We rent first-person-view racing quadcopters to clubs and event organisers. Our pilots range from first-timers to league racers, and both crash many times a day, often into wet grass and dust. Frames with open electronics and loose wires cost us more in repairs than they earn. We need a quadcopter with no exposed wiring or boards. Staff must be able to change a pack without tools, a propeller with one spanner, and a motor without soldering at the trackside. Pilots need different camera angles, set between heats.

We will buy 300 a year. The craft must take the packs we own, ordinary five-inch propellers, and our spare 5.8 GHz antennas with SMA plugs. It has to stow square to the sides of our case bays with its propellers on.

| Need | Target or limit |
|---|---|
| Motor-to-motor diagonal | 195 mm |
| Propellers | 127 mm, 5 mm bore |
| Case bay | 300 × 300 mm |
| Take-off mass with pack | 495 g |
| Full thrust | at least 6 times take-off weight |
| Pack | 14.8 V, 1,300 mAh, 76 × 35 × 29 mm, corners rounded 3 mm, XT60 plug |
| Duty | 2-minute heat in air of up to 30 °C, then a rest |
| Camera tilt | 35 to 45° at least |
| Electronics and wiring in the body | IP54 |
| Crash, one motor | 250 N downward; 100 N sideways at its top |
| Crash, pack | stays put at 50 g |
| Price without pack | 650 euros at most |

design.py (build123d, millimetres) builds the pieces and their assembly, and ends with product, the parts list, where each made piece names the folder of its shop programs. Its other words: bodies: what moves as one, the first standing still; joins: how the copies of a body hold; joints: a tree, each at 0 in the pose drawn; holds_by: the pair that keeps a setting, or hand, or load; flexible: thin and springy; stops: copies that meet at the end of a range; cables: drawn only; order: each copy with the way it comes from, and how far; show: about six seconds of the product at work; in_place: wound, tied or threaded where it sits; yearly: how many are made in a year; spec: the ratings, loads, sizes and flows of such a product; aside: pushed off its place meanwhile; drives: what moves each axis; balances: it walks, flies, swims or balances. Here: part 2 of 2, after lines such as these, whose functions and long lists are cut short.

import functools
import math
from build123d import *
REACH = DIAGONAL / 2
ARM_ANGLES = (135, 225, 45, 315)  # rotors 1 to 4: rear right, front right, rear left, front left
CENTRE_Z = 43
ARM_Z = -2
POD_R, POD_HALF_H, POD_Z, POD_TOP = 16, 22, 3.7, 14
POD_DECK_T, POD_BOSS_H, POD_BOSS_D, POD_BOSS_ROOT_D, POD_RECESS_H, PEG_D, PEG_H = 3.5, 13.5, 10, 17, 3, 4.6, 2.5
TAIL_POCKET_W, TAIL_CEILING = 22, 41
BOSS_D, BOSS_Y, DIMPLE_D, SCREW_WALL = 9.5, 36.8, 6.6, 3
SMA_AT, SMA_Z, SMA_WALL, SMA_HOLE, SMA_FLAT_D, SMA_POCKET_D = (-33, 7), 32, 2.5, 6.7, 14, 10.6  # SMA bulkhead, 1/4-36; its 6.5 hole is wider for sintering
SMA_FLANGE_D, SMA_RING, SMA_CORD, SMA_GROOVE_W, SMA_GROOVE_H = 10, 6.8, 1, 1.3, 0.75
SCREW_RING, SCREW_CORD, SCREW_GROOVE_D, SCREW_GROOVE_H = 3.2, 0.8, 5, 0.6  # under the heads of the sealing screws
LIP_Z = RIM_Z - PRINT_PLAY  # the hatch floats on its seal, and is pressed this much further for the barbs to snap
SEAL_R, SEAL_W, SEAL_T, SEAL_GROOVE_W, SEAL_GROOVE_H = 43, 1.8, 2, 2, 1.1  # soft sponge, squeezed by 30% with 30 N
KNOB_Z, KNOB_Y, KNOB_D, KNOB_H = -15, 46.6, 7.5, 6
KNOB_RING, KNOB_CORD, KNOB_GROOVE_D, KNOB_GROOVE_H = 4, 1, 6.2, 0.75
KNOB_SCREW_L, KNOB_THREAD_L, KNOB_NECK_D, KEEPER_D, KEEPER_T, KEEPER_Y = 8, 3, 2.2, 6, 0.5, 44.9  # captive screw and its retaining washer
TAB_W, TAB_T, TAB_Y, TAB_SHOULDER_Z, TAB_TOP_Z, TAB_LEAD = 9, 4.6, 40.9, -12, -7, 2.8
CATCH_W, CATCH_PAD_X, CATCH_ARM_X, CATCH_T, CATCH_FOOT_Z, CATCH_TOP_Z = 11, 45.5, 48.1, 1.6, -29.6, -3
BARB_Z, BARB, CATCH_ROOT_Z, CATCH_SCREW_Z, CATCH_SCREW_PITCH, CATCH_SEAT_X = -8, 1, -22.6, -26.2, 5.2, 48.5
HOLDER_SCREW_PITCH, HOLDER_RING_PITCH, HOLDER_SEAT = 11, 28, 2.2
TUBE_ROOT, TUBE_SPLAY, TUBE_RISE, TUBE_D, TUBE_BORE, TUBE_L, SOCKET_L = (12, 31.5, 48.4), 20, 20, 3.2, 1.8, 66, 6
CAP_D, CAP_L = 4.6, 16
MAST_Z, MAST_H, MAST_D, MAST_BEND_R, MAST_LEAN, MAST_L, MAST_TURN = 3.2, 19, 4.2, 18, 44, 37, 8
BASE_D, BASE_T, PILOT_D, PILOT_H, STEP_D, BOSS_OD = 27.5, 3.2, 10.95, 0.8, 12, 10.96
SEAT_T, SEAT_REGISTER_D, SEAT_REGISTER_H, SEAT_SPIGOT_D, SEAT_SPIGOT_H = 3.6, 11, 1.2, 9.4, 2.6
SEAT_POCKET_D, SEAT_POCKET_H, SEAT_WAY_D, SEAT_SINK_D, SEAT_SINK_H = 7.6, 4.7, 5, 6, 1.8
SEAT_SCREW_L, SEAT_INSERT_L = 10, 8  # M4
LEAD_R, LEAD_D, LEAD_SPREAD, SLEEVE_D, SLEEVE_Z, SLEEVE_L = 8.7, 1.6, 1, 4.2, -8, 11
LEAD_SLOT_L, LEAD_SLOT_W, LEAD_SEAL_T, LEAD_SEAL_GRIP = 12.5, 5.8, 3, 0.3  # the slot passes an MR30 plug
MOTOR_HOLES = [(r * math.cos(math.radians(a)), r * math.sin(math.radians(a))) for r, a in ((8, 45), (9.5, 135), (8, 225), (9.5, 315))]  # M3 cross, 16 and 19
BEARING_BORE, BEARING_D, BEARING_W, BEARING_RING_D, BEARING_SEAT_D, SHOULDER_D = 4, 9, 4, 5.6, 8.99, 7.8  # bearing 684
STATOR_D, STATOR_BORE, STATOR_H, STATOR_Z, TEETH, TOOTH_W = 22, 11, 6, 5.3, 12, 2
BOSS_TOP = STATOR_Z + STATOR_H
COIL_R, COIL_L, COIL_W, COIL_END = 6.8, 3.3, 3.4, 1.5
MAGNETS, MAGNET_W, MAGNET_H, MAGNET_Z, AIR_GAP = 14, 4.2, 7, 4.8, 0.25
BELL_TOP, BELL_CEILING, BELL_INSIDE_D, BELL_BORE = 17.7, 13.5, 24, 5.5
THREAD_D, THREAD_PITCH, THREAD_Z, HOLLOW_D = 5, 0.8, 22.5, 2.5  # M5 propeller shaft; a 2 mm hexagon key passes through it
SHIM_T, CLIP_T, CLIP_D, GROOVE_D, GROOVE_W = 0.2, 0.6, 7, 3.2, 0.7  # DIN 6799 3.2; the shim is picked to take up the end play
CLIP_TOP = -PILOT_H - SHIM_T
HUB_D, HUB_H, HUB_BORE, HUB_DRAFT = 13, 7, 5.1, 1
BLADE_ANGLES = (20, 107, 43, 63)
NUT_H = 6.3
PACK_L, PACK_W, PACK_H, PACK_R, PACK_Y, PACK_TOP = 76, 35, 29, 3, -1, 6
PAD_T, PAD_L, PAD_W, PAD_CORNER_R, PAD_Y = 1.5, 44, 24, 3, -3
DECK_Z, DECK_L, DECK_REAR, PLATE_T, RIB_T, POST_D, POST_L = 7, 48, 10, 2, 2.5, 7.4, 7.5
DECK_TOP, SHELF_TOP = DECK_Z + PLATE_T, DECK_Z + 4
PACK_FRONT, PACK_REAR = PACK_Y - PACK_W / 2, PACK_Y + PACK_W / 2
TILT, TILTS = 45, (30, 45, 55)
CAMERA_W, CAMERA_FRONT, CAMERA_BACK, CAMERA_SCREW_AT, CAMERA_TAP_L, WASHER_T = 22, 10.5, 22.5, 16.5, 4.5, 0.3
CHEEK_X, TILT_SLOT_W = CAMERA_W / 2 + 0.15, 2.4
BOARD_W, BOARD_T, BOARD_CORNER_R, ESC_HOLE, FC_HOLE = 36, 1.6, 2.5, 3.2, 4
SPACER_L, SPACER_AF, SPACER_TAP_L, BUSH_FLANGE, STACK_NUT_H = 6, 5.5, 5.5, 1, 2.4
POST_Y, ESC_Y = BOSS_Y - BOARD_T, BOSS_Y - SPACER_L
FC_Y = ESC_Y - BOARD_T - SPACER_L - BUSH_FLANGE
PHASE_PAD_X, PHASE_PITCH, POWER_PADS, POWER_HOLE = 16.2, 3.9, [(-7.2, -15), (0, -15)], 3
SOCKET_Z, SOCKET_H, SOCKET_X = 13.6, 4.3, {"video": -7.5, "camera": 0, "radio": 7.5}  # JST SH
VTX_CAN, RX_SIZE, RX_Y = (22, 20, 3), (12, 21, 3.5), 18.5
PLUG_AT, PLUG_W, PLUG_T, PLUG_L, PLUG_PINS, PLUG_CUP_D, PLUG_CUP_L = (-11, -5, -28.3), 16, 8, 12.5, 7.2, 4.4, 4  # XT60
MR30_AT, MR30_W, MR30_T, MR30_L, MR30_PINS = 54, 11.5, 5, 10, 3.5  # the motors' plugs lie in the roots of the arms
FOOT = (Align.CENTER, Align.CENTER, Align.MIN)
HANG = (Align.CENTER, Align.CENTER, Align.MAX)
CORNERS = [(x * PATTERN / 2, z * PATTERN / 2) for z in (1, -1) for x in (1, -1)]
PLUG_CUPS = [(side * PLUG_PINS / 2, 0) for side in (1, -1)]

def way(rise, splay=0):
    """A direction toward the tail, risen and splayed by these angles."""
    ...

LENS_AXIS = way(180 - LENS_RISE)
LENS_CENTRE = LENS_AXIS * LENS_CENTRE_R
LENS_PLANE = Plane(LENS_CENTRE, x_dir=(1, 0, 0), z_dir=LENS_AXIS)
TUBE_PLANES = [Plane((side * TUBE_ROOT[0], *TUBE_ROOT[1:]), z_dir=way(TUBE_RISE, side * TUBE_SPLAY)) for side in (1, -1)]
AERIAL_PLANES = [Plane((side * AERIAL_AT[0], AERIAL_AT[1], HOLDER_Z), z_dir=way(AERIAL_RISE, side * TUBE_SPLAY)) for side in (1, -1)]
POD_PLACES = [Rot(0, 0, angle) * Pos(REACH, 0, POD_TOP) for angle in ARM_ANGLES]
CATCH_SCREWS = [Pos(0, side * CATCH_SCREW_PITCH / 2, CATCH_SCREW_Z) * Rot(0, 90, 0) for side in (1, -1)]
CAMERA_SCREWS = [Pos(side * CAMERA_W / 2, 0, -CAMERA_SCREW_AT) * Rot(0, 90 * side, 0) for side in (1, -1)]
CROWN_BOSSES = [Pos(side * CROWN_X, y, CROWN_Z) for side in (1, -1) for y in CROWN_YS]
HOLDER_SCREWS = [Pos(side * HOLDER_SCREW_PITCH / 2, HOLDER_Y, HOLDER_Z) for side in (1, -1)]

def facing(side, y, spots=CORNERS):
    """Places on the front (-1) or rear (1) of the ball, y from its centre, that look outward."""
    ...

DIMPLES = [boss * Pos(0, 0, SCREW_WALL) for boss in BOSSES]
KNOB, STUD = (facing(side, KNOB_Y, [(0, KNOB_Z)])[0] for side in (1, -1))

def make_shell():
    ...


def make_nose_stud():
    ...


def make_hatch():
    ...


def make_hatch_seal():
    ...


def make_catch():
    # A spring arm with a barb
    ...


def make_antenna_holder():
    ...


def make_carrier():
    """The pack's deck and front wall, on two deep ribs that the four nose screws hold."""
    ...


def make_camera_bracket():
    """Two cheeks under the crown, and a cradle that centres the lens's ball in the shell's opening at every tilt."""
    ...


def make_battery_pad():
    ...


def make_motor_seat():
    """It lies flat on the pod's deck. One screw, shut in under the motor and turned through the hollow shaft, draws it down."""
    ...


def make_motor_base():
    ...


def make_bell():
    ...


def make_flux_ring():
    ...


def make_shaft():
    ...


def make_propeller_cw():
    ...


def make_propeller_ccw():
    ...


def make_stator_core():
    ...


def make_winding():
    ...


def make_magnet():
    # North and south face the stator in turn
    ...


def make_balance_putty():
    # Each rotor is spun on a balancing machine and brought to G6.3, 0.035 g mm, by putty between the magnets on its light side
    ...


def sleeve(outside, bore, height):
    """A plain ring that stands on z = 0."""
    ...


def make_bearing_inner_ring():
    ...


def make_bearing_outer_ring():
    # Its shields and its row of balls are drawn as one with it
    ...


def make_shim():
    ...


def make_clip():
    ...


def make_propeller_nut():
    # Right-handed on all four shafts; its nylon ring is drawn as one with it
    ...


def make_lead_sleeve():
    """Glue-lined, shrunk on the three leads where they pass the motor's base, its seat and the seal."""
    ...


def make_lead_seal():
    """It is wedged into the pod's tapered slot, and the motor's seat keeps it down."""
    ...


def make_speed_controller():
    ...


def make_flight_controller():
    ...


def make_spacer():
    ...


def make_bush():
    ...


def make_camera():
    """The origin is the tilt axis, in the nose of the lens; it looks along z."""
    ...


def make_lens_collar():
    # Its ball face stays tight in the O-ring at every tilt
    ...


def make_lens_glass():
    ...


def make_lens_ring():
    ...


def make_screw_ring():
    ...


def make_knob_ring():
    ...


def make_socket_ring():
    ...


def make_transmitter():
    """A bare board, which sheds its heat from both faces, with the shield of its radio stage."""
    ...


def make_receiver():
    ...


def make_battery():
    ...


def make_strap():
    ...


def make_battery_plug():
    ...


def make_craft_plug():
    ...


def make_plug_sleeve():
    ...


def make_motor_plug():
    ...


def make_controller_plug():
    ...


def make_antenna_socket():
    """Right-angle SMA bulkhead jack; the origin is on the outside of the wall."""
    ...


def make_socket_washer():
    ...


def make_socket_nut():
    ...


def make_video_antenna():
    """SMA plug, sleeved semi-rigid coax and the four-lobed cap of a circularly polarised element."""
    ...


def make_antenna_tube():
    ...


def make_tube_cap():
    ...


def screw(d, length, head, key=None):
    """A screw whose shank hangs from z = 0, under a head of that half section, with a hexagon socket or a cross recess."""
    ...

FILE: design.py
def make_button_screw():
    return screw(3, 5, [(1.5, 0), (2.85, 0), (2.85, 0.3), (2.5, 0.8), (1.9, 1.35), (1.25, 1.65), (0, 1.65)], 2)


def make_sealing_screw():
    groove = [(1.5, SCREW_GROOVE_H), (SCREW_GROOVE_D / 2, SCREW_GROOVE_H), (SCREW_GROOVE_D / 2, 0)]
    return screw(3, 8, [*groove, (3, 0), (3, 0.9), (2.6, 1.6), (1.9, 2), (1.25, 2.2), (0, 2.2)], 2)


def make_seat_screw():
    return screw(4, SEAT_SCREW_L, [(2, 0), (3.5, 0), (3.5, 1.3), (3.3, 1.5), (0, 1.5)], 2)


def make_camera_screw():
    return screw(2, 6, [(1, 0), (1.9, 0), (1.9, 1.8), (1.75, 2), (0, 2)], 1.5)


def make_camera_washer():
    return sleeve(5, 2.2, WASHER_T)


def pan_screw(length):
    return screw(2, length, [(1, 0), (2, 0), (2, 0.7), (1.7, 1.25), (1.2, 1.6), (0, 1.6)])


def make_thumb_screw():
    with BuildPart() as knob:
        Cylinder(KNOB_D / 2, KNOB_H, align=FOOT)
        chamfer(knob.edges().sort_by(Axis.Z)[-1], 0.6)
        with PolarLocations(KNOB_D / 2 + 0.15, 16):
            Cylinder(0.45, KNOB_H, align=FOOT, mode=Mode.SUBTRACT)
        Cylinder(KNOB_GROOVE_D / 2, KNOB_GROOVE_H, align=FOOT, mode=Mode.SUBTRACT)
        with Locations((0, 0, KNOB_GROOVE_H)):
            Cylinder(KNOB_NECK_D / 2, KNOB_SCREW_L, align=HANG)
            Cylinder(1.5, 1.5, align=HANG)
        with Locations((0, 0, -KNOB_SCREW_L)):
            Cylinder(1.5, KNOB_THREAD_L, align=FOOT)
        chamfer(knob.edges().sort_by(Axis.Z)[0], 0.4)
    return knob.part


def make_retaining_washer():
    """It is run over the thumb screw's thread, and then lies free on its neck."""
    return sleeve(KEEPER_D, 3, KEEPER_T)


def insert(d, length):
    with BuildPart() as part:
        Cylinder(d / 2 + 0.5, length, align=HANG)
        Hole(d / 2)
    return part.part


def make_stack_nut():
    with BuildPart() as nut:
        with BuildSketch():
            RegularPolygon(SPACER_AF / 2, 6, major_radius=False)
        extrude(amount=STACK_NUT_H)
        Hole(1.5)
    return nut.part


# ---------------------------------------------------------------- Places

BALL = Pos(0, 0, CENTRE_Z)
PODS = [BALL * pod for pod in POD_PLACES]
MOTORS = [pod * Pos(0, 0, SEAT_T) for pod in PODS]
ROTORS = [Pos(motor.position) * Rot(0, 0, angle) for motor, angle in zip(MOTORS, BLADE_ANGLES)]
PHASE_PLUGS = [BALL * Rot(0, 0, angle) * Pos(MR30_AT, 0, ARM_Z) for angle in ARM_ANGLES]
BEARINGS = [Pos(0, 0, -PILOT_H), Pos(0, 0, BOSS_TOP - BEARING_W)]
CAMERA = BALL * Pos(LENS_CENTRE) * Rot(90 - TILT, 0, 0)
SOCKET = BALL * Pos(*SMA_AT, SMA_Z)
SOCKET_TURN = 60
FLANKS = [BALL * Rot(0, 0, turn) for turn in (180, 0)]


def on_edge(y, spots=((0, 0),)):
    """Places in the stack, which grows from the rear wall toward the nose."""
    return [BALL * Pos(x, y, z) * Rot(90, 0, 0) for x, z in spots]


def wire(d, finish, points, start, end, last="frame"):
    """A lead through points that count from the centre of the ball, with its direction at both ends."""
    through = [["frame", list(Vector(p) + BALL.position)] for p in points]
    through[0].append(list(Vector(start)))
    through[-1] = [last, through[-1][1], list(Vector(end))]
    return {"d": d, "finish": finish, "through": through}


def motor_lead(pod, k):
    """20 AWG, from a winding down through its seal, round a loop in the pod and along the arm to its plug. The loop lets the plug be drawn 45 mm into the ball."""
    lane, pin = 1.7 * (k - 1), ARM_Z - POD_TOP + MR30_PINS * (k - 1)
    x, y, _ = Vector(-LEAD_R, 0) + Vector(-LEAD_SPREAD, 0).rotate(Axis.Z, -120 * (k - 1))
    loop = [Vector(2.5, lane, -21) + Vector(0, 0, 5.6).rotate(Axis.Y, turn) for turn in range(0, 181, 45)]
    points = [*((x, y, z) for z in (SEAT_T + STATOR_Z - COIL_END, 2, -2, SEAT_T + SLEEVE_Z, -9.5)), (x + 1.6, (y + lane) / 2, -13.6), (x + 5.8, lane, -15.4), *loop,
              (-6, lane, -24.5), (-15, lane, -19.5), (-25, lane / 2, pin - 0.5), (MR30_AT + MR30_L - REACH, 0, pin)]
    return wire(LEAD_D, "black rubber", [(pod * Pos(p)).position for p in points], (0, 0, -1), -Plane(pod).x_dir)


def controller_lead(pod, k):
    """20 AWG, soldered to its pad on the bench; from the plug in a front arm it passes over the pack."""
    side, front, abreast = math.copysign(1, pod.position.X), pod.position.Y < 0, 1.7 * (k - 1)
    x, y, z = (pod * Pos(MR30_AT - MR30_L - REACH, 0, ARM_Z - POD_TOP + MR30_PINS * (k - 1))).position
    pad_y, pad_z = ESC_Y - BOARD_T - 0.8, (k + 0.5 - 3 * (not front)) * PHASE_PITCH
    over_pack = [(28.3, -26.6 - abreast / 2, z + 2.5), (28.5 + abreast / 2, -22.5 - abreast, 7 + abreast), (29 + abreast, -14, 11 + abreast / 2), (30 + abreast, 2, 11),
                 (29.5 + abreast, 17, 8 + pad_z / 3), (24, pad_y - 1.4, pad_z)]
    inside = [*(over_pack if front else [(24, pad_y - 0.4, (z + pad_z) / 2)]), (PHASE_PAD_X, pad_y, pad_z)]
    return wire(LEAD_D, "black rubber", [(x, y, z), *((side * x, y, z) for x, y, z in inside)], -Plane(pod).x_dir, (-side, 0, 0))


def loom(colours, points, start, end, last="frame", across=(1, 0, 0)):
    """28 AWG wires side by side at the 1 mm pitch of a JST SH plug; across is their row once they have left it."""
    shifts = [k - (len(colours) - 1) / 2 for k in range(len(colours))]
    return [wire(0.7, f"{colour} plastic", [Vector(points[0]) + (shift, 0, 0), *(Vector(p) + Vector(across) * shift for p in points[1:])], start, end, last)
            for colour, shift in zip(colours, shifts)]


def socket(name):
    return SOCKET_X[name], FC_Y - BOARD_T - SOCKET_H, SOCKET_Z


def aerial(side, hole, tube):
    z = TAIL_CEILING - RX_SIZE[2] + 0.8
    return wire(1, "grey plastic", [(side * RX_SIZE[0] / 2, 11, z), (side * 8.6, 15.5, z - 1.2), *(hole.offset(s).origin for s in (-8, -4, -1)),
                                    *(tube.offset(s).origin for s in (-3, 0, 20, TUBE_L - 2))], (side, 0.6, 0), tube.z_dir)


def power_leads(colour, side, pad):
    """14 AWG: from the pack to its plug, and from the craft's plug to the speed controller."""
    x, (_, y, z), reach = PLUG_AT[0] + side * PLUG_PINS / 2, PLUG_AT, PLUG_L + PLUG_CUP_L
    loop = {1: [(25, PACK_FRONT, -13), (22, -25.5, -19), (12, -30.5, -25.5), (3, -32, -27.7), (-4.4, -28.7, -28.3)],
            -1: [(29.5, PACK_FRONT, -13), (25.5, -26.5, -19), (13, -34, -25.5), (-2, -34.7, -27.7), (-10.8, -30.8, -28.3)]}[side]
    pad_y = ESC_Y - BOARD_T - 1.6
    return [wire(3.2, f"{colour} rubber", [*loop, (x, y - reach, z)], (-0.15, -1, -0.6), (0, 1, 0)),
            wire(3.2, f"{colour} rubber", [(x, y + reach, z), ((x + pad[0]) / 2, pad_y - 4.6, z + 3.2), (pad[0], pad_y, pad[1])], (0, 1, 0), (0, 0, 1))]


# Rails: 14.8 V from the pack through the XT60 pair (60 A, 120 A in bursts) to the speed controller, which clamps it and makes 10 V for its gates,
#   and on through a 1 A fuse and the link to the flight controller, which makes 5 V for camera, transmitter and receiver (0.45 A of 2 A) and 3.3 V for itself.
# Pack: like all racing packs it has no protection circuit or main fuse, and is charged outside the craft. The flight controller reads its
#   voltage and warns the pilot. Its balance lead, and the small plugs at the ends of looms and coax, are left undrawn
# Motors 1 to 4: channels 1 to 4 of the speed controller, 30 A each but set to hold 24 A for the pack's sake, by three phase wires and an MR30 pair; they are sensorless and brake electrically.
#   The bare board in the shut shell bears full throttle in bursts, 15 s from cold, and cools between packs.
# Camera: 5 V and video by its loom to the display chip. Transmitter: 5 V, video and control by its loom; coax to the SMA socket.
# Receiver: 5 V and two serial lines by its loom; two aerials lie loose in the tubes. The gyro is on the flight controller.
# Stop: the radio's disarm switch or a lost signal ends the pulses to all four channels; the XT60 pair cuts the supply.
# Fitting: all plugs are pushed home in the empty ball, before the carrier goes in; the transmitter's loom and coax reach it below the rim.
# Service: with the pack out, a hexagon key past the deck's ends frees the camera's two screws. A motor comes off with its seat, seal and plug.
LINK_Y, VTX_Y = (ESC_Y - BOARD_T + FC_Y) / 2, -BOSS_Y + BOARD_T / 2
CABLES = [
    *[lead(pod, k) for lead in (motor_lead, controller_lead) for pod in POD_PLACES for k in range(3)],
    *power_leads("red", 1, POWER_PADS[1]), *power_leads("black", -1, POWER_PADS[0]),
    *loom(("red", "black", "white", "white", "white", "white"), [(0, LINK_Y + 2, 17), (0, LINK_Y + 3, 23), (0, LINK_Y, 25.5), (0, LINK_Y - 3, 23), (0, LINK_Y - 2, 17)], (0, 0, 1), (0, 0, -1)),
    *loom(("red", "black", "yellow"), [socket("camera"), (-3, 11, 17), (-6, 11.5, 27), (-6, 7, 31), (-6, 2.5, 27), (-3, 2, 20), (0, -2, 18),
                                       (CAMERA * Pos(0, 6, -CAMERA_BACK)).position - BALL.position],
          (0, -1, 0), way(180 - TILT), "camera"),
    *loom(("red", "black", "green", "blue"), [socket("radio"), (8, 10, 16), (7, 6, 23), (4, 8.5, 30), (0, 11, TAIL_CEILING - RX_SIZE[2])], (0, -1, 0), (0, 0, 1)),
    *loom(("red", "black", "yellow", "white"), [socket("video"), (-8, 8, 14), (-13, 4, 17), (-20, 8, 15), (-26, 5, 15), (-23, -4, 14.5), (-22.5, -17, 15), (-22.5, -26, 11), (-23.5, -32, 1),
                                                 (-BOARD_W / 2, VTX_Y, -6)], (0, -1, 0), (1, 0, 0), across=(0, 0, 1)),
    wire(1.4, "copper", [(-BOARD_W / 2, VTX_Y, 5), (-23.5, -33, 7), (-26, -21, 15), (-25, -8, 17.5), (-20, 3, 20), (-16, 11, 22.5), (-21.5, 17.5, 24),
                         (SOCKET * Rot(0, 0, SOCKET_TURN) * Pos(7, 0, -SMA_WALL - 5)).position - BALL.position], (-1, 0, 0), -Vector(1, 0).rotate(Axis.Z, SOCKET_TURN)),
    *[aerial(*ways) for ways in zip((1, -1), AERIAL_PLANES, TUBE_PLANES)],
]


def copies(name, count, k=1):
    """The names of the k-th set of so many copies."""
    return [f"{name}-{(k - 1) * count + n}" for n in range(1, count + 1)]


def thread(male, d, pitch, start, end):
    return {"male": male, "d": d, "pitch": pitch, "from": list(start), "to": list(end)}


def put(names, direction=None, travel=30):
    return {"put": [names] if isinstance(names, str) else names, **({"from": list(direction), "travel": travel} if direction else {})}


UP, DOWN, FRONT, REAR = (0, 0, 1), (0, 0, -1), (0, -1, 0), (0, 1, 0)
AXES = (1, 2, 3, 4)
PROPELLERS = {1: "Propeller CW-1", 2: "Propeller CCW-1", 3: "Propeller CCW-2", 4: "Propeller CW-2"}
UNSCREWED = {name: [0, KEEPER_Y - KEEPER_T - (KNOB_Y - KNOB_SCREW_L + KNOB_THREAD_L), 0] for name in ("Thumb screw-1", "Knob ring-1")}  # out as far as its washer lets it


def sealed_screws(k, direction):
    """The k-th set of four; each screw takes its O-ring on the bench."""
    return [step for name, ring in zip(copies("Shell screw", 4, k), copies("Screw ring", 4, k)) for step in (
        {"group": f"sealed {name}", "steps": [put(name), put(ring, -Vector(direction))]}, put(f"@sealed {name}", direction, 15))]


def outward(place):
    return Plane(place).z_dir


def motor_steps(k):
    """The leads get their plug last, on the bench; it goes down the pod's slot and the arm ahead of the motor."""
    pod, (lower, upper) = POD_PLACES[k - 1], zip(copies("Bearing outer ring", 2, k), copies("Bearing inner ring", 2, k))
    rotor = [put(f"Shaft-{k}"), put(f"Bell-{k}", UP), put(f"Flux ring-{k}", DOWN), put(copies("Magnet", MAGNETS, k), DOWN), put(f"Balance putty-{k}", DOWN)]
    motor = [put(f"Motor base-{k}"), put(list(lower), DOWN), put(list(upper), UP), put([f"Stator core-{k}", f"Stator winding-{k}"], UP),
             {"group": f"rotor {k}", "steps": rotor}, put(f"@rotor {k}", UP), put(f"Shim-{k}", DOWN), put(f"Clip-{k}", -Plane(pod).x_dir, 20),
             {"group": f"seat {k}", "steps": [put(f"Motor seat-{k}"), put(f"Seat screw-{k}", UP)]}, put(f"@seat {k}", DOWN), put(copies("Motor screw", 4, k), DOWN),
             put(f"Lead sleeve-{k}", DOWN), put(f"Lead seal-{k}", DOWN)]
    return [{"group": f"motor {k}", "steps": motor}, put(f"@motor {k}", UP)]


def phase_plug_step(k):
    """The pair is mated in the ball and pushed back into its arm."""
    inward, side = -Plane(POD_PLACES[k - 1]).x_dir, math.copysign(1, POD_PLACES[k - 1].position.X)
    path = [inward * 25] if inward.Y > 0 else [inward * 14, (-3 * side, -16, 0)]
    return {"put": [f"Motor plug-{k}", f"Controller plug-{k}"], "path": [*map(list, path), [0, 0, -50]]}


if __name__ == "__main__":
    seat, base, bell, flux_ring, shaft = make_motor_seat(), make_motor_base(), make_bell(), make_flux_ring(), make_shaft()
    core, winding, magnet, shim, clip = make_stator_core(), make_winding(), make_magnet(), make_shim(), make_clip()
    inner_ring, outer_ring, nut, putty = make_bearing_inner_ring(), make_bearing_outer_ring(), make_propeller_nut(), make_balance_putty()
    catch, spacer, bush, stack_nut, tube, cap = make_catch(), make_spacer(), make_bush(), make_stack_nut(), make_antenna_tube(), make_tube_cap()
    button_screw, seat_screw, short_pan, long_pan = make_button_screw(), make_seat_screw(), pan_screw(5), pan_screw(6)
    sealing_screw, screw_ring, m2_insert, m3_insert, m4_insert = make_sealing_screw(), make_screw_ring(), insert(2, 3), insert(3, 4), insert(4, SEAT_INSERT_L)
    lead_sleeve, lead_seal, motor_plug, controller_plug = make_lead_sleeve(), make_lead_seal(), make_motor_plug(), make_controller_plug()
    camera_screw, camera_washer, plug_sleeve = make_camera_screw(), make_camera_washer(), make_plug_sleeve()
    assembly = Compound(children=[
        BALL * make_shell(),  # Shell-1
        BALL * make_hatch(),  # Hatch-1
        BALL * Pos(0, 0, LIP_Z - SEAL_GROOVE_H) * make_hatch_seal(),  # Hatch seal-1
        *[flank * catch for flank in FLANKS],  # Catch
        *[flank * Pos(CATCH_PAD_X, 0, 0) * place * m2_insert for flank in FLANKS for place in CATCH_SCREWS],  # Catch insert
        *[flank * Pos(CATCH_SEAT_X, 0, 0) * place * long_pan for flank in FLANKS for place in CATCH_SCREWS],  # Catch screw
        BALL * facing(1, TAB_Y, [(0, KNOB_Z)])[0] * m3_insert,  # Hatch insert-1
        BALL * KNOB * make_thumb_screw(),  # Thumb screw-1
        BALL * KNOB * Pos(0, 0, KNOB_GROOVE_H / 2) * make_knob_ring(),  # Knob ring-1
        BALL * facing(1, KEEPER_Y - KEEPER_T, [(0, KNOB_Z)])[0] * make_retaining_washer(),  # Retaining washer-1
        BALL * STUD * make_nose_stud(),  # Nose stud-1
        *[motor * seat for motor in MOTORS],  # Motor seat
        *[motor * Pos(0, 0, -SEAT_POCKET_H) * seat_screw for motor in MOTORS],  # Seat screw
        *[pod * Pos(0, 0, -POD_RECESS_H) * m4_insert for pod in PODS],  # Seat insert
        *[motor * Pos(-LEAD_R, 0, SLEEVE_Z) * lead_sleeve for motor in MOTORS],  # Lead sleeve
        *[pod * Pos(-LEAD_R, 0, -LEAD_SEAL_T) * Rot(0, 0, 90) * lead_seal for pod in PODS],  # Lead seal
        *[place * motor_plug for place in PHASE_PLUGS],  # Motor plug
        *[place * controller_plug for place in PHASE_PLUGS],  # Controller plug
        *[motor * Pos(*hole, SEAT_SINK_H - SEAT_T) * Rot(180, 0, 0) * button_screw for motor in MOTORS for hole in MOTOR_HOLES],  # Motor screw
        *[motor * base for motor in MOTORS],  # Motor base
        *[motor * core for motor in MOTORS],  # Stator core
        *[motor * winding for motor in MOTORS],  # Stator winding
        *[motor * place * outer_ring for motor in MOTORS for place in BEARINGS],  # Bearing outer ring
        *[motor * place * inner_ring for motor in MOTORS for place in BEARINGS],  # Bearing inner ring
        *[rotor * shaft for rotor in ROTORS],  # Shaft
        *[rotor * bell for rotor in ROTORS],  # Bell
        *[rotor * flux_ring for rotor in ROTORS],  # Flux ring
        *[rotor * Rot(0, 0, k * 360 / MAGNETS) * Pos(0, 0, MAGNET_Z) * magnet for rotor in ROTORS for k in range(MAGNETS)],  # Magnet
        *[rotor * Rot(0, 0, 180 / MAGNETS - 2) * Pos(0, 0, MAGNET_Z) * putty for rotor in ROTORS],  # Balance putty
        *[motor * Pos(0, 0, CLIP_TOP) * shim for motor in MOTORS],  # Shim
        *[motor * Pos(0, 0, CLIP_TOP - CLIP_T) * clip for motor in MOTORS],  # Clip
        *[ROTORS[k] * Pos(0, 0, BELL_TOP) * make_propeller_cw() for k in (0, 3)],  # Propeller CW
        *[ROTORS[k] * Pos(0, 0, BELL_TOP) * make_propeller_ccw() for k in (1, 2)],  # Propeller CCW
        *[rotor * Pos(0, 0, BELL_TOP + HUB_H) * nut for rotor in ROTORS],  # Propeller nut
        BALL * make_antenna_holder(),  # Antenna holder-1
        *[BALL * place * m2_insert for place in HOLDER_SCREWS],  # Holder insert
        *[BALL * place * Pos(0, 0, HOLDER_SEAT) * short_pan for place in HOLDER_SCREWS],  # Holder screw
        *[BALL * plane.location * tube for plane in TUBE_PLANES],  # Antenna tube
        *[BALL * plane.location * Pos(0, 0, TUBE_L + 2 - CAP_L) * cap for plane in TUBE_PLANES],  # Tube cap
        SOCKET * Rot(0, 0, SOCKET_TURN) * make_antenna_socket(),  # Antenna socket-1
        SOCKET * Pos(0, 0, -SMA_WALL - SMA_GROOVE_H / 2) * make_socket_ring(),  # Socket ring-1
        SOCKET * make_socket_washer(),  # Socket washer-1
        SOCKET * Pos(0, 0, 0.6) * make_socket_nut(),  # Socket nut-1
        SOCKET * Pos(0, 0, MAST_Z) * Rot(0, 0, MAST_TURN) * make_video_antenna(),  # Video antenna-1
        BALL * LENS_PLANE.location * make_lens_ring(),  # Lens ring-1
        BALL * make_carrier(),  # Carrier-1
        *[BALL * place * m3_insert for place in facing(-1, POST_Y)],  # Carrier insert
        BALL * make_camera_bracket(),  # Camera bracket-1
        *[BALL * place * m3_insert for place in CROWN_BOSSES],  # Bracket insert
        *[BALL * place * sealing_screw for place in DIMPLES],  # Shell screw
        *[BALL * place * Pos(0, 0, SCREW_GROOVE_H / 2) * screw_ring for place in DIMPLES],  # Screw ring
        CAMERA * make_camera(),  # Camera-1
        CAMERA * make_lens_glass(),  # Lens glass-1
        CAMERA * make_lens_collar(),  # Lens collar-1
        *[CAMERA * place * Pos(0, 0, CHEEK_X + PLATE_T - CAMERA_W / 2) * camera_washer for place in CAMERA_SCREWS],  # Camera washer

        *[CAMERA * place * Pos(0, 0, CHEEK_X + PLATE_T + WASHER_T - CAMERA_W / 2) * camera_screw for place in CAMERA_SCREWS],  # Camera screw
        BALL * facing(1, -BOSS_Y, [(0, 0)])[0] * make_transmitter(),  # Video transmitter-1
        BALL * Pos(0, RX_Y, TAIL_CEILING - RX_SIZE[2] / 2) * make_receiver(),  # Receiver-1
        *[place * spacer for y in (BOSS_Y, ESC_Y - BOARD_T) for place in on_edge(y, CORNERS)],  # Spacer
        on_edge(ESC_Y)[0] * make_speed_controller(),  # Speed controller-1
        on_edge(FC_Y)[0] * make_flight_controller(),  # Flight controller-1
        *[place * bush for place in on_edge(FC_Y + BUSH_FLANGE, CORNERS)],  # Bush
        *[place * stack_nut for place in on_edge(FC_Y - BOARD_T - BUSH_FLANGE, CORNERS)],  # Stack nut
        BALL * Pos(0, PAD_Y, DECK_Z - PAD_T) * make_battery_pad(),  # Battery pad-1
        BALL * Pos(0, PACK_Y, PACK_TOP - PACK_H / 2) * make_battery(),  # Battery-1
        BALL * make_strap(),  # Strap-1
        BALL * Pos(PLUG_AT) * make_battery_plug(),  # Battery plug-1
        BALL * Pos(PLUG_AT) * make_craft_plug(),  # Craft plug-1
        *[BALL * Pos(PLUG_AT) * place * plug_sleeve for side in (-1, 1) for place in facing(side, PLUG_L, PLUG_CUPS)],  # Plug sleeve
    ])

GLOSS, BLACK, GOLD, BRIGHT = "#202124 paint", "black plastic", "brass", "stainless steel"
product = {
    "name": "FPV racing quadcopter",
    "yearly": 300,
    "pieces": {
        "Shell": {"folder": "shell", "material": "PA12", "finish": GLOSS},
        "Hatch": {"folder": "hatch", "material": "PA12", "finish": GLOSS},
        "Hatch seal": {"folder": "hatch_seal", "material": "foam", "finish": "black foam"},
        "Catch": {"folder": "catch", "material": "PA12", "finish": BLACK, "flexible": True},
        "Carrier": {"folder": "carrier", "material": "PA12", "finish": "dark grey plastic"},
        "Camera bracket": {"folder": "camera_bracket", "material": "PA12", "finish": "dark grey plastic"},
        "Nose stud": {"folder": "nose_stud", "material": "aluminium 6061-T6", "finish": "aluminium"},
        "Lead seal": {"folder": "lead_seal", "material": "silicone", "finish": "black rubber"},
        "Antenna holder": {"folder": "antenna_holder", "material": "PA12", "finish": BLACK},
        "Lens collar": {"folder": "lens_collar", "material": "aluminium 6061-T6", "finish": "black anodised aluminium"},
        "Battery pad": {"folder": "battery_pad", "material": "foam", "finish": "black foam"},
        "Motor seat": {"folder": "motor_seat", "material": "aluminium 6061-T6", "finish": "black anodised aluminium"},
        "Motor base": {"folder": "motor_base", "material": "aluminium 6061-T6", "finish": "black anodised aluminium"},
        "Bell": {"folder": "bell", "material": "aluminium 7075-T6", "finish": "black anodised aluminium"},
        "Flux ring": {"folder": "flux_ring", "material": "mild steel S235", "finish": "copper"},
        "Shaft": {"folder": "shaft", "material": "stainless steel 420", "finish": "stainless steel"},
        "Propeller CW": {"folder": "propeller_cw", "material": "PA6", "finish": BLACK},
        "Propeller CCW": {"folder": "propeller_ccw", "material": "PA6", "finish": BLACK},
        "Speed controller": {"folder": "speed_controller", "material": "FR4", "finish": "green plastic"},
        "Flight controller": {"folder": "flight_controller", "material": "FR4", "finish": "green plastic"},
        "Stator core": {"bought": "wound motor stator 2206, 12 teeth, 2300 rpm/V, 14.8 V 30 A", "material": "steel", "finish": "dark grey paint", "grams": 7.7},
        "Stator winding": {"bought": "wound motor stator 2206, 12 teeth, 2300 rpm/V, 14.8 V 30 A", "material": "copper", "finish": "copper", "grams": 3.8},
        "Magnet": {"bought": "arc magnet N52SH 7 x 4.2 x 1.8", "material": "neodymium", "finish": "nickel", "grams": 0.4},
        "Balance putty": {"bought": "epoxy balancing putty", "material": "resin", "finish": "blue plastic", "grams": 0.01},
        "Bearing outer ring": {"bought": "BEARING 684"},
        "Bearing inner ring": {"bought": "BEARING 684"},
        "Shim": {"bought": "shim washer 4.1 x 5.6 x 0.2", "material": "brass", "finish": "brass", "grams": 0.02},
        "Clip": {"bought": "DIN6799 3.2", "material": "stainless steel", "finish": BRIGHT},
        "Propeller nut": {"bought": "flanged nylon-insert lock nut M5, aluminium", "material": "aluminium", "finish": "black anodised aluminium", "grams": 0.7,
                          "threads": [thread(False, THREAD_D, THREAD_PITCH, (0, 0, 0), (0, 0, NUT_H))]},
        "Lead sleeve": {"bought": "glue-lined shrink sleeve 6 to 2 mm, 11 long", "material": "HDPE", "finish": BLACK, "grams": 0.08},
        "Motor plug": {"bought": "MR30 connector pair, three poles, 30 A", "material": "PA6", "finish": "yellow plastic", "grams": 1},
        "Controller plug": {"bought": "MR30 connector pair, three poles, 30 A", "material": "PA6", "finish": "yellow plastic", "grams": 1},
        "Motor screw": {"bought": "ISO7380 M3x5", "material": "titanium", "finish": BRIGHT, "grams": 0.27},
        "Shell screw": {"bought": "sealing screw M3 x 8, round head grooved for an O-ring", "material": "titanium", "finish": BRIGHT, "grams": 0.4,
                        "threads": [thread(True, 3, 0.5, (0, 0, 0), (0, 0, -8))]},
        "Seat screw": {"bought": "extra-low-head socket screw M4 x 10, head 7 x 1.5, 2 mm key", "material": "steel", "finish": "blackened steel", "grams": 1.2,
                       "threads": [thread(True, 4, 0.7, (0, 0, 0), (0, 0, -SEAT_SCREW_L))]},
        "Catch screw": {"bought": "ISO7045 M2x6", "finish": "brass"},
        "Holder screw": {"bought": "ISO7045 M2x5", "material": "stainless steel", "finish": "black paint"},
        "Camera screw": {"bought": "ISO4762 M2x6", "finish": "blackened steel"},
        "Camera washer": {"bought": "ISO7089 M2"},
        "Seat insert": {"bought": "INSERT M4x8"},
        "Bracket insert": {"bought": "INSERT M3x4"},
        "Catch insert": {"bought": "INSERT M2x3"},
        "Holder insert": {"bought": "INSERT M2x3"},
        "Hatch insert": {"bought": "INSERT M3x4"},
        "Carrier insert": {"bought": "INSERT M3x4"},
        "Thumb screw": {"bought": "captive knurled thumb screw M3 x 8, grooved for an O-ring, stainless steel", "material": "stainless steel", "finish": BRIGHT, "grams": 2.2,
                        "threads": [thread(True, 3, 0.5, (0, 0, KNOB_THREAD_L - KNOB_SCREW_L), (0, 0, -KNOB_SCREW_L))]},
        "Retaining washer": {"bought": "tapped retaining washer for M3 captive screws, 6 x 0.5", "material": "stainless steel", "finish": BRIGHT, "grams": 0.08},
        "Spacer": {"bought": "hexagon spacer M3 x 6, male-female, nylon", "material": "PA6", "finish": "light grey plastic", "grams": 0.17,
                   "threads": [thread(False, 3, 0.5, (0, 0, 0), (0, 0, SPACER_TAP_L)), thread(True, 3, 0.5, (0, 0, SPACER_L), (0, 0, 2 * SPACER_L))]},
        "Stack nut": {"bought": "hexagon nut M3, nylon", "material": "PA6", "finish": "light grey plastic", "grams": 0.05, "threads": [thread(False, 3, 0.5, (0, 0, 0), (0, 0, STACK_NUT_H))]},
        "Bush": {"bought": "silicone damping grommet M3 for a 4 mm hole", "material": "silicone", "finish": "yellow rubber", "grams": 0.06},
        "Camera": {"bought": "FPV camera 22 mm, 2.5 mm lens, 5 V 0.5 W", "material": "ABS", "finish": BLACK, "grams": 9.5,
                   "threads": [thread(False, 2, 0.4, place.position, (place * Pos(0, 0, -CAMERA_TAP_L)).position) for place in CAMERA_SCREWS]},
        "Lens glass": {"bought": "FPV camera 22 mm, 2.5 mm lens, 5 V 0.5 W", "material": "glass", "finish": "clear", "grams": 0.3},
        "Lens ring": {"bought": "ORING 17x2"},
        "Screw ring": {"bought": "ORING 3.2x0.8"},
        "Knob ring": {"bought": "ORING 4x1"},
        "Socket ring": {"bought": "ORING 6.8x1"},
        "Video transmitter": {"bought": "video transmitter 5.8 GHz, 25 to 200 mW, 5 V 1.5 W, 36 mm board for a 30.5 mm stack", "material": "FR4", "finish": "blue plastic", "grams": 7},
        "Receiver": {"bought": "radio receiver 2.4 GHz with two aerials, 5 V 0.2 W, sleeved", "finish": BLACK, "grams": 1.6},
        "Antenna socket": {"bought": "SMA bulkhead jack, right angle, grooved for an O-ring, on coax", "material": "brass", "finish": GOLD, "grams": 3.5,
                           "threads": [thread(True, 6.35, 0.706, (0, 0, -SMA_WALL), (0, 0, 11 - SMA_WALL))]},
        "Socket washer": {"bought": "washer for SMA bulkhead 6.5 x 10.5 x 0.6", "material": "brass", "finish": GOLD, "grams": 0.27},
        "Socket nut": {"bought": "SMA bulkhead nut 1/4-36", "material": "brass", "finish": GOLD, "grams": 0.36, "threads": [thread(False, 6.35, 0.706, (0, 0, 0), (0, 0, 1.8))]},
        "Video antenna": {"bought": "video antenna 5.8 GHz, circularly polarised, SMA", "finish": BLACK, "grams": 10,
                          "threads": [thread(False, 6.35, 0.706, (0, 0, 0), (0, 0, 11 - SMA_WALL - MAST_Z))]},
        "Antenna tube": {"bought": "antenna tube 3.2 x 1.8 x 66", "material": "PA6", "finish": BLACK, "grams": 0.4},
        "Tube cap": {"bought": "soft cap for a 3.2 mm antenna tube", "material": "TPE", "finish": "black rubber", "grams": 0.17},
        "Battery": {"bought": "lithium polymer battery pack 4S 14.8 V 1300 mAh 75C", "finish": "light grey plastic", "grams": 152},
        "Strap": {"bought": "hook-and-loop battery strap 20 x 200", "material": "fabric", "finish": "black fabric", "grams": 2.5},
        "Battery plug": {"bought": "XT60 connector pair 60 A", "material": "PA6", "finish": "yellow plastic", "grams": 3.4},
        "Craft plug": {"bought": "XT60 connector pair 60 A", "material": "PA6", "finish": "yellow plastic", "grams": 3.4},
        "Plug sleeve": {"bought": "shrink sleeve 6 to 3 mm, 5 long", "material": "HDPE", "finish": BLACK, "grams": 0.03},
    },
    "bodies": {
        "frame": ["Shell-1"],
        **{f"rotor {k}": [f"Shaft-{k}", f"Bell-{k}", f"Flux ring-{k}", *copies("Magnet", MAGNETS, k), *copies("Bearing inner ring", 2, k), f"Shim-{k}", f"Clip-{k}",
                          f"Balance putty-{k}", PROPELLERS[k], f"Propeller nut-{k}"] for k in AXES},
        "camera": ["Camera-1", "Lens glass-1", "Lens collar-1", *copies("Camera screw", 2), *copies("Camera washer", 2)],
    },
    # Threads: the propeller nuts have nylon inserts, the thumb screw grips by its O-ring, the antenna is drawn up with a spanner, the nylon ones hold by friction, and all others take thread-locker
    "joins": [
        *[join for k in AXES for join in (
            [f"Bell-{k}", f"Shaft-{k}", "press"], [f"Flux ring-{k}", f"Bell-{k}", "glue"], [f"Stator core-{k}", f"Motor base-{k}", "glue"],
            [f"Clip-{k}", f"Shaft-{k}", "snap"], *[[name, f"Flux ring-{k}", "glue"] for name in (*copies("Magnet", MAGNETS, k), f"Balance putty-{k}")],
            *[[name, f"Motor base-{k}", "press"] for name in copies("Bearing outer ring", 2, k)],  # a light fit; the inner rings slide, between the shaft's shoulder and the clip
            [f"Lead seal-{k}", "Shell-1", "press"], [f"Lead sleeve-{k}", f"Lead seal-{k}", "press"])],
        # The inserts are knurled and melted in; they are drawn smooth, at the size of their holes
        *[[name, "Hatch-1", "press"] for name in (*copies("Catch insert", 4), "Hatch insert-1")],
        *[[name, "Shell-1", "press"] for name in (*copies("Holder insert", 2), *copies("Seat insert", 4))],
        *[[name, "Carrier-1", "press"] for name in copies("Carrier insert", 4)],
        *[[name, "Camera bracket-1", "press"] for name in copies("Bracket insert", 4)],
        # Sleeves are shrunk on and caps stretched on; both are drawn as fitted
        *[[name, plug, "press"] for k, plug in ((1, "Battery plug-1"), (2, "Craft plug-1")) for name in copies("Plug sleeve", 2, k)],
        *[[f"Tube cap-{k}", f"Antenna tube-{k}", "press"] for k in (1, 2)],
        *[[name, "Shell-1", "snap"] for name in copies("Catch", 2)],
        *[[name, "Antenna holder-1", "glue"] for name in copies("Antenna tube", 2)], ["Lens glass-1", "Camera-1", "glue"], ["Lens collar-1", "Camera-1", "glue"],
        ["Antenna holder-1", "Shell-1", "glue"],  # its screws hold it; a bed of silicone seals round the aerial ways and peels off
        ["Nose stud-1", "Shell-1", "glue"],
        ["Hatch seal-1", "Hatch-1", "glue"], ["Battery pad-1", "Carrier-1", "glue"],  # self-adhesive
        ["Receiver-1", "Shell-1", "glue"],  # double-sided tape, left undrawn
        ["Strap-1", "Battery-1", "tie"], ["Strap-1", "Carrier-1", "tie"],  # it closes by buckle, hook and loop, and is drawn endless
    ],
    "joints": [
        *[{"name": f"rotor {k}", "type": "hinge", "on": "frame", "moves": f"rotor {k}", "at": list(MOTORS[k - 1].position), "axis": list(DOWN if k in (1, 4) else UP)} for k in AXES],
        {"name": "camera tilt", "type": "hinge", "on": "frame", "moves": "camera", "at": list(CAMERA.position), "axis": [-1, 0, 0],
         "range": [TILTS[0] - TILT, TILTS[-1] - TILT], "holds_by": ["Camera washer-1", "Camera bracket-1"]},  # both screws clamp it alike
    ],
    "stops": [{"joint": "camera tilt", "at": TILTS[0] - TILT, "between": ["Camera screw-1", "Camera bracket-1"]},
              {"joint": "camera tilt", "at": TILTS[-1] - TILT, "between": ["Camera screw-2", "Camera bracket-1"]}],
    "drives": [{"joint": f"rotor {k}", "by": [f"Stator core-{k}", f"Flux ring-{k}"], "rated": 0.08, "peak": 0.1, "speed": 34000 * 6, "brake": False} for k in AXES],
    "balances": True,
    "cables": CABLES,
    "order": [
        put("Shell-1"), put([*copies("Holder insert", 2), *copies("Seat insert", 4)], UP), put("Nose stud-1", FRONT), put("Retaining washer-1", FRONT, 15),
        {"group": "thumb screw", "steps": [put("Thumb screw-1"), put("Knob ring-1", FRONT)]}, put("@thumb screw", REAR, 15),
        *[step for k in AXES for step in motor_steps(k)],
        {"group": "socket", "steps": [put("Antenna socket-1"), put("Socket ring-1", UP)]},
        {"put": ["@socket"], "path": [[0, 0, -13], [14, -4, 0], [0, 0, -70]]}, put("Socket washer-1", UP), put("Socket nut-1", UP),
        put("Receiver-1", DOWN, 70), put("Antenna holder-1", UP), put(copies("Holder screw", 2), UP),  # the aerials are fed up their funnels while the ball is empty
        {"put": ["Lens ring-1"], "path": [list(LENS_AXIS * -12), [0, 0, -70]]},
        {"group": "camera", "steps": [
            put("Camera bracket-1"), put(copies("Bracket insert", 4), UP), put(["Camera-1", "Lens glass-1"], -outward(CAMERA), 40), put("Lens collar-1", outward(CAMERA)),
            *[put(f"{name}-{k}", (side, 0, 0)) for name in ("Camera washer", "Camera screw") for k, side in ((1, 1), (2, -1))]]},
        {"put": ["@camera"], "path": [list(LENS_AXIS * -10), [0, 0, -80]]}, *sealed_screws(3, UP),
        {"group": "stack", "steps": [
            put("Speed controller-1"), put(copies("Spacer", 4, 1), REAR), put(copies("Spacer", 4, 2), FRONT),
            {"group": "flight controller", "steps": [put("Flight controller-1"), put(copies("Bush", 4), FRONT)]}, put("@flight controller", FRONT),
            put(copies("Stack nut", 4), FRONT)]},
        {"put": ["@stack"], "path": [[0, -2, 0], [0, 0, -60]], "aside": UNSCREWED}, *sealed_screws(2, REAR), *map(phase_plug_step, AXES),
        {"group": "carrier", "steps": [put("Carrier-1"), put(copies("Carrier insert", 4), FRONT), put("Battery pad-1", DOWN, 40), put("Video transmitter-1", FRONT)]},
        {"put": ["@carrier"], "path": [[0, 1, 0], [0, 0, -60]]}, *sealed_screws(1, FRONT),
        put("Video antenna-1", UP), *[put(PROPELLERS[k], UP) for k in AXES], put(copies("Propeller nut", 4), UP),
        *[put(f"{name}-{k}", plane.z_dir, 20) for name in ("Antenna tube", "Tube cap") for k, plane in zip((1, 2), TUBE_PLANES)],
        put("Battery-1", DOWN, 50), {"put": ["Strap-1"], "in_place": "threaded"},
        {"group": "plugs", "steps": [put(["Battery plug-1", "Craft plug-1"]), put(copies("Plug sleeve", 2, 1), FRONT), put(copies("Plug sleeve", 2, 2), REAR)]}, put("@plugs", DOWN),
        {"group": "hatch", "steps": [
            put("Hatch-1"), put("Hatch insert-1", REAR), put("Hatch seal-1", UP),
            *[put(names, (side, 0, 0)) for k, side in ((1, -1), (2, 1)) for names in (copies("Catch insert", 2, k), f"Catch-{k}", copies("Catch screw", 2, k))]]},
        put("@hatch", DOWN, 40) | {"aside": UNSCREWED},
    ],
    "show": [{"move": {"camera tilt": TILTS[0] - TILT}, "seconds": 0.7}, {"move": {"camera tilt": TILTS[-1] - TILT}, "seconds": 0.8},
             {"move": {f"rotor {k}": 360 for k in AXES}, "seconds": 1.5},
             {"move": {f"rotor {k}": 3600 for k in AXES}, "seconds": 3, "steady": True}],
    "spec": {"grams": 495, "volts": 14.8, "ip": 54, "loads": [
        {"on": "Motor base-1", "newtons": 12, "way": list(UP)},  # full thrust; the four arms are alike
        {"on": "Motor base-2", "newtons": 250, "way": list(DOWN)},  # a crash of 50 g on one motor
        {"on": "Bell-3", "newtons": 100, "way": [1, 0, 0]},  # a tumble
        {"on": "Carrier-1", "newtons": 75, "way": list(DOWN), "at": [0, PACK_Y, CENTRE_Z + DECK_TOP]}]},  # the pack at 50 g
}
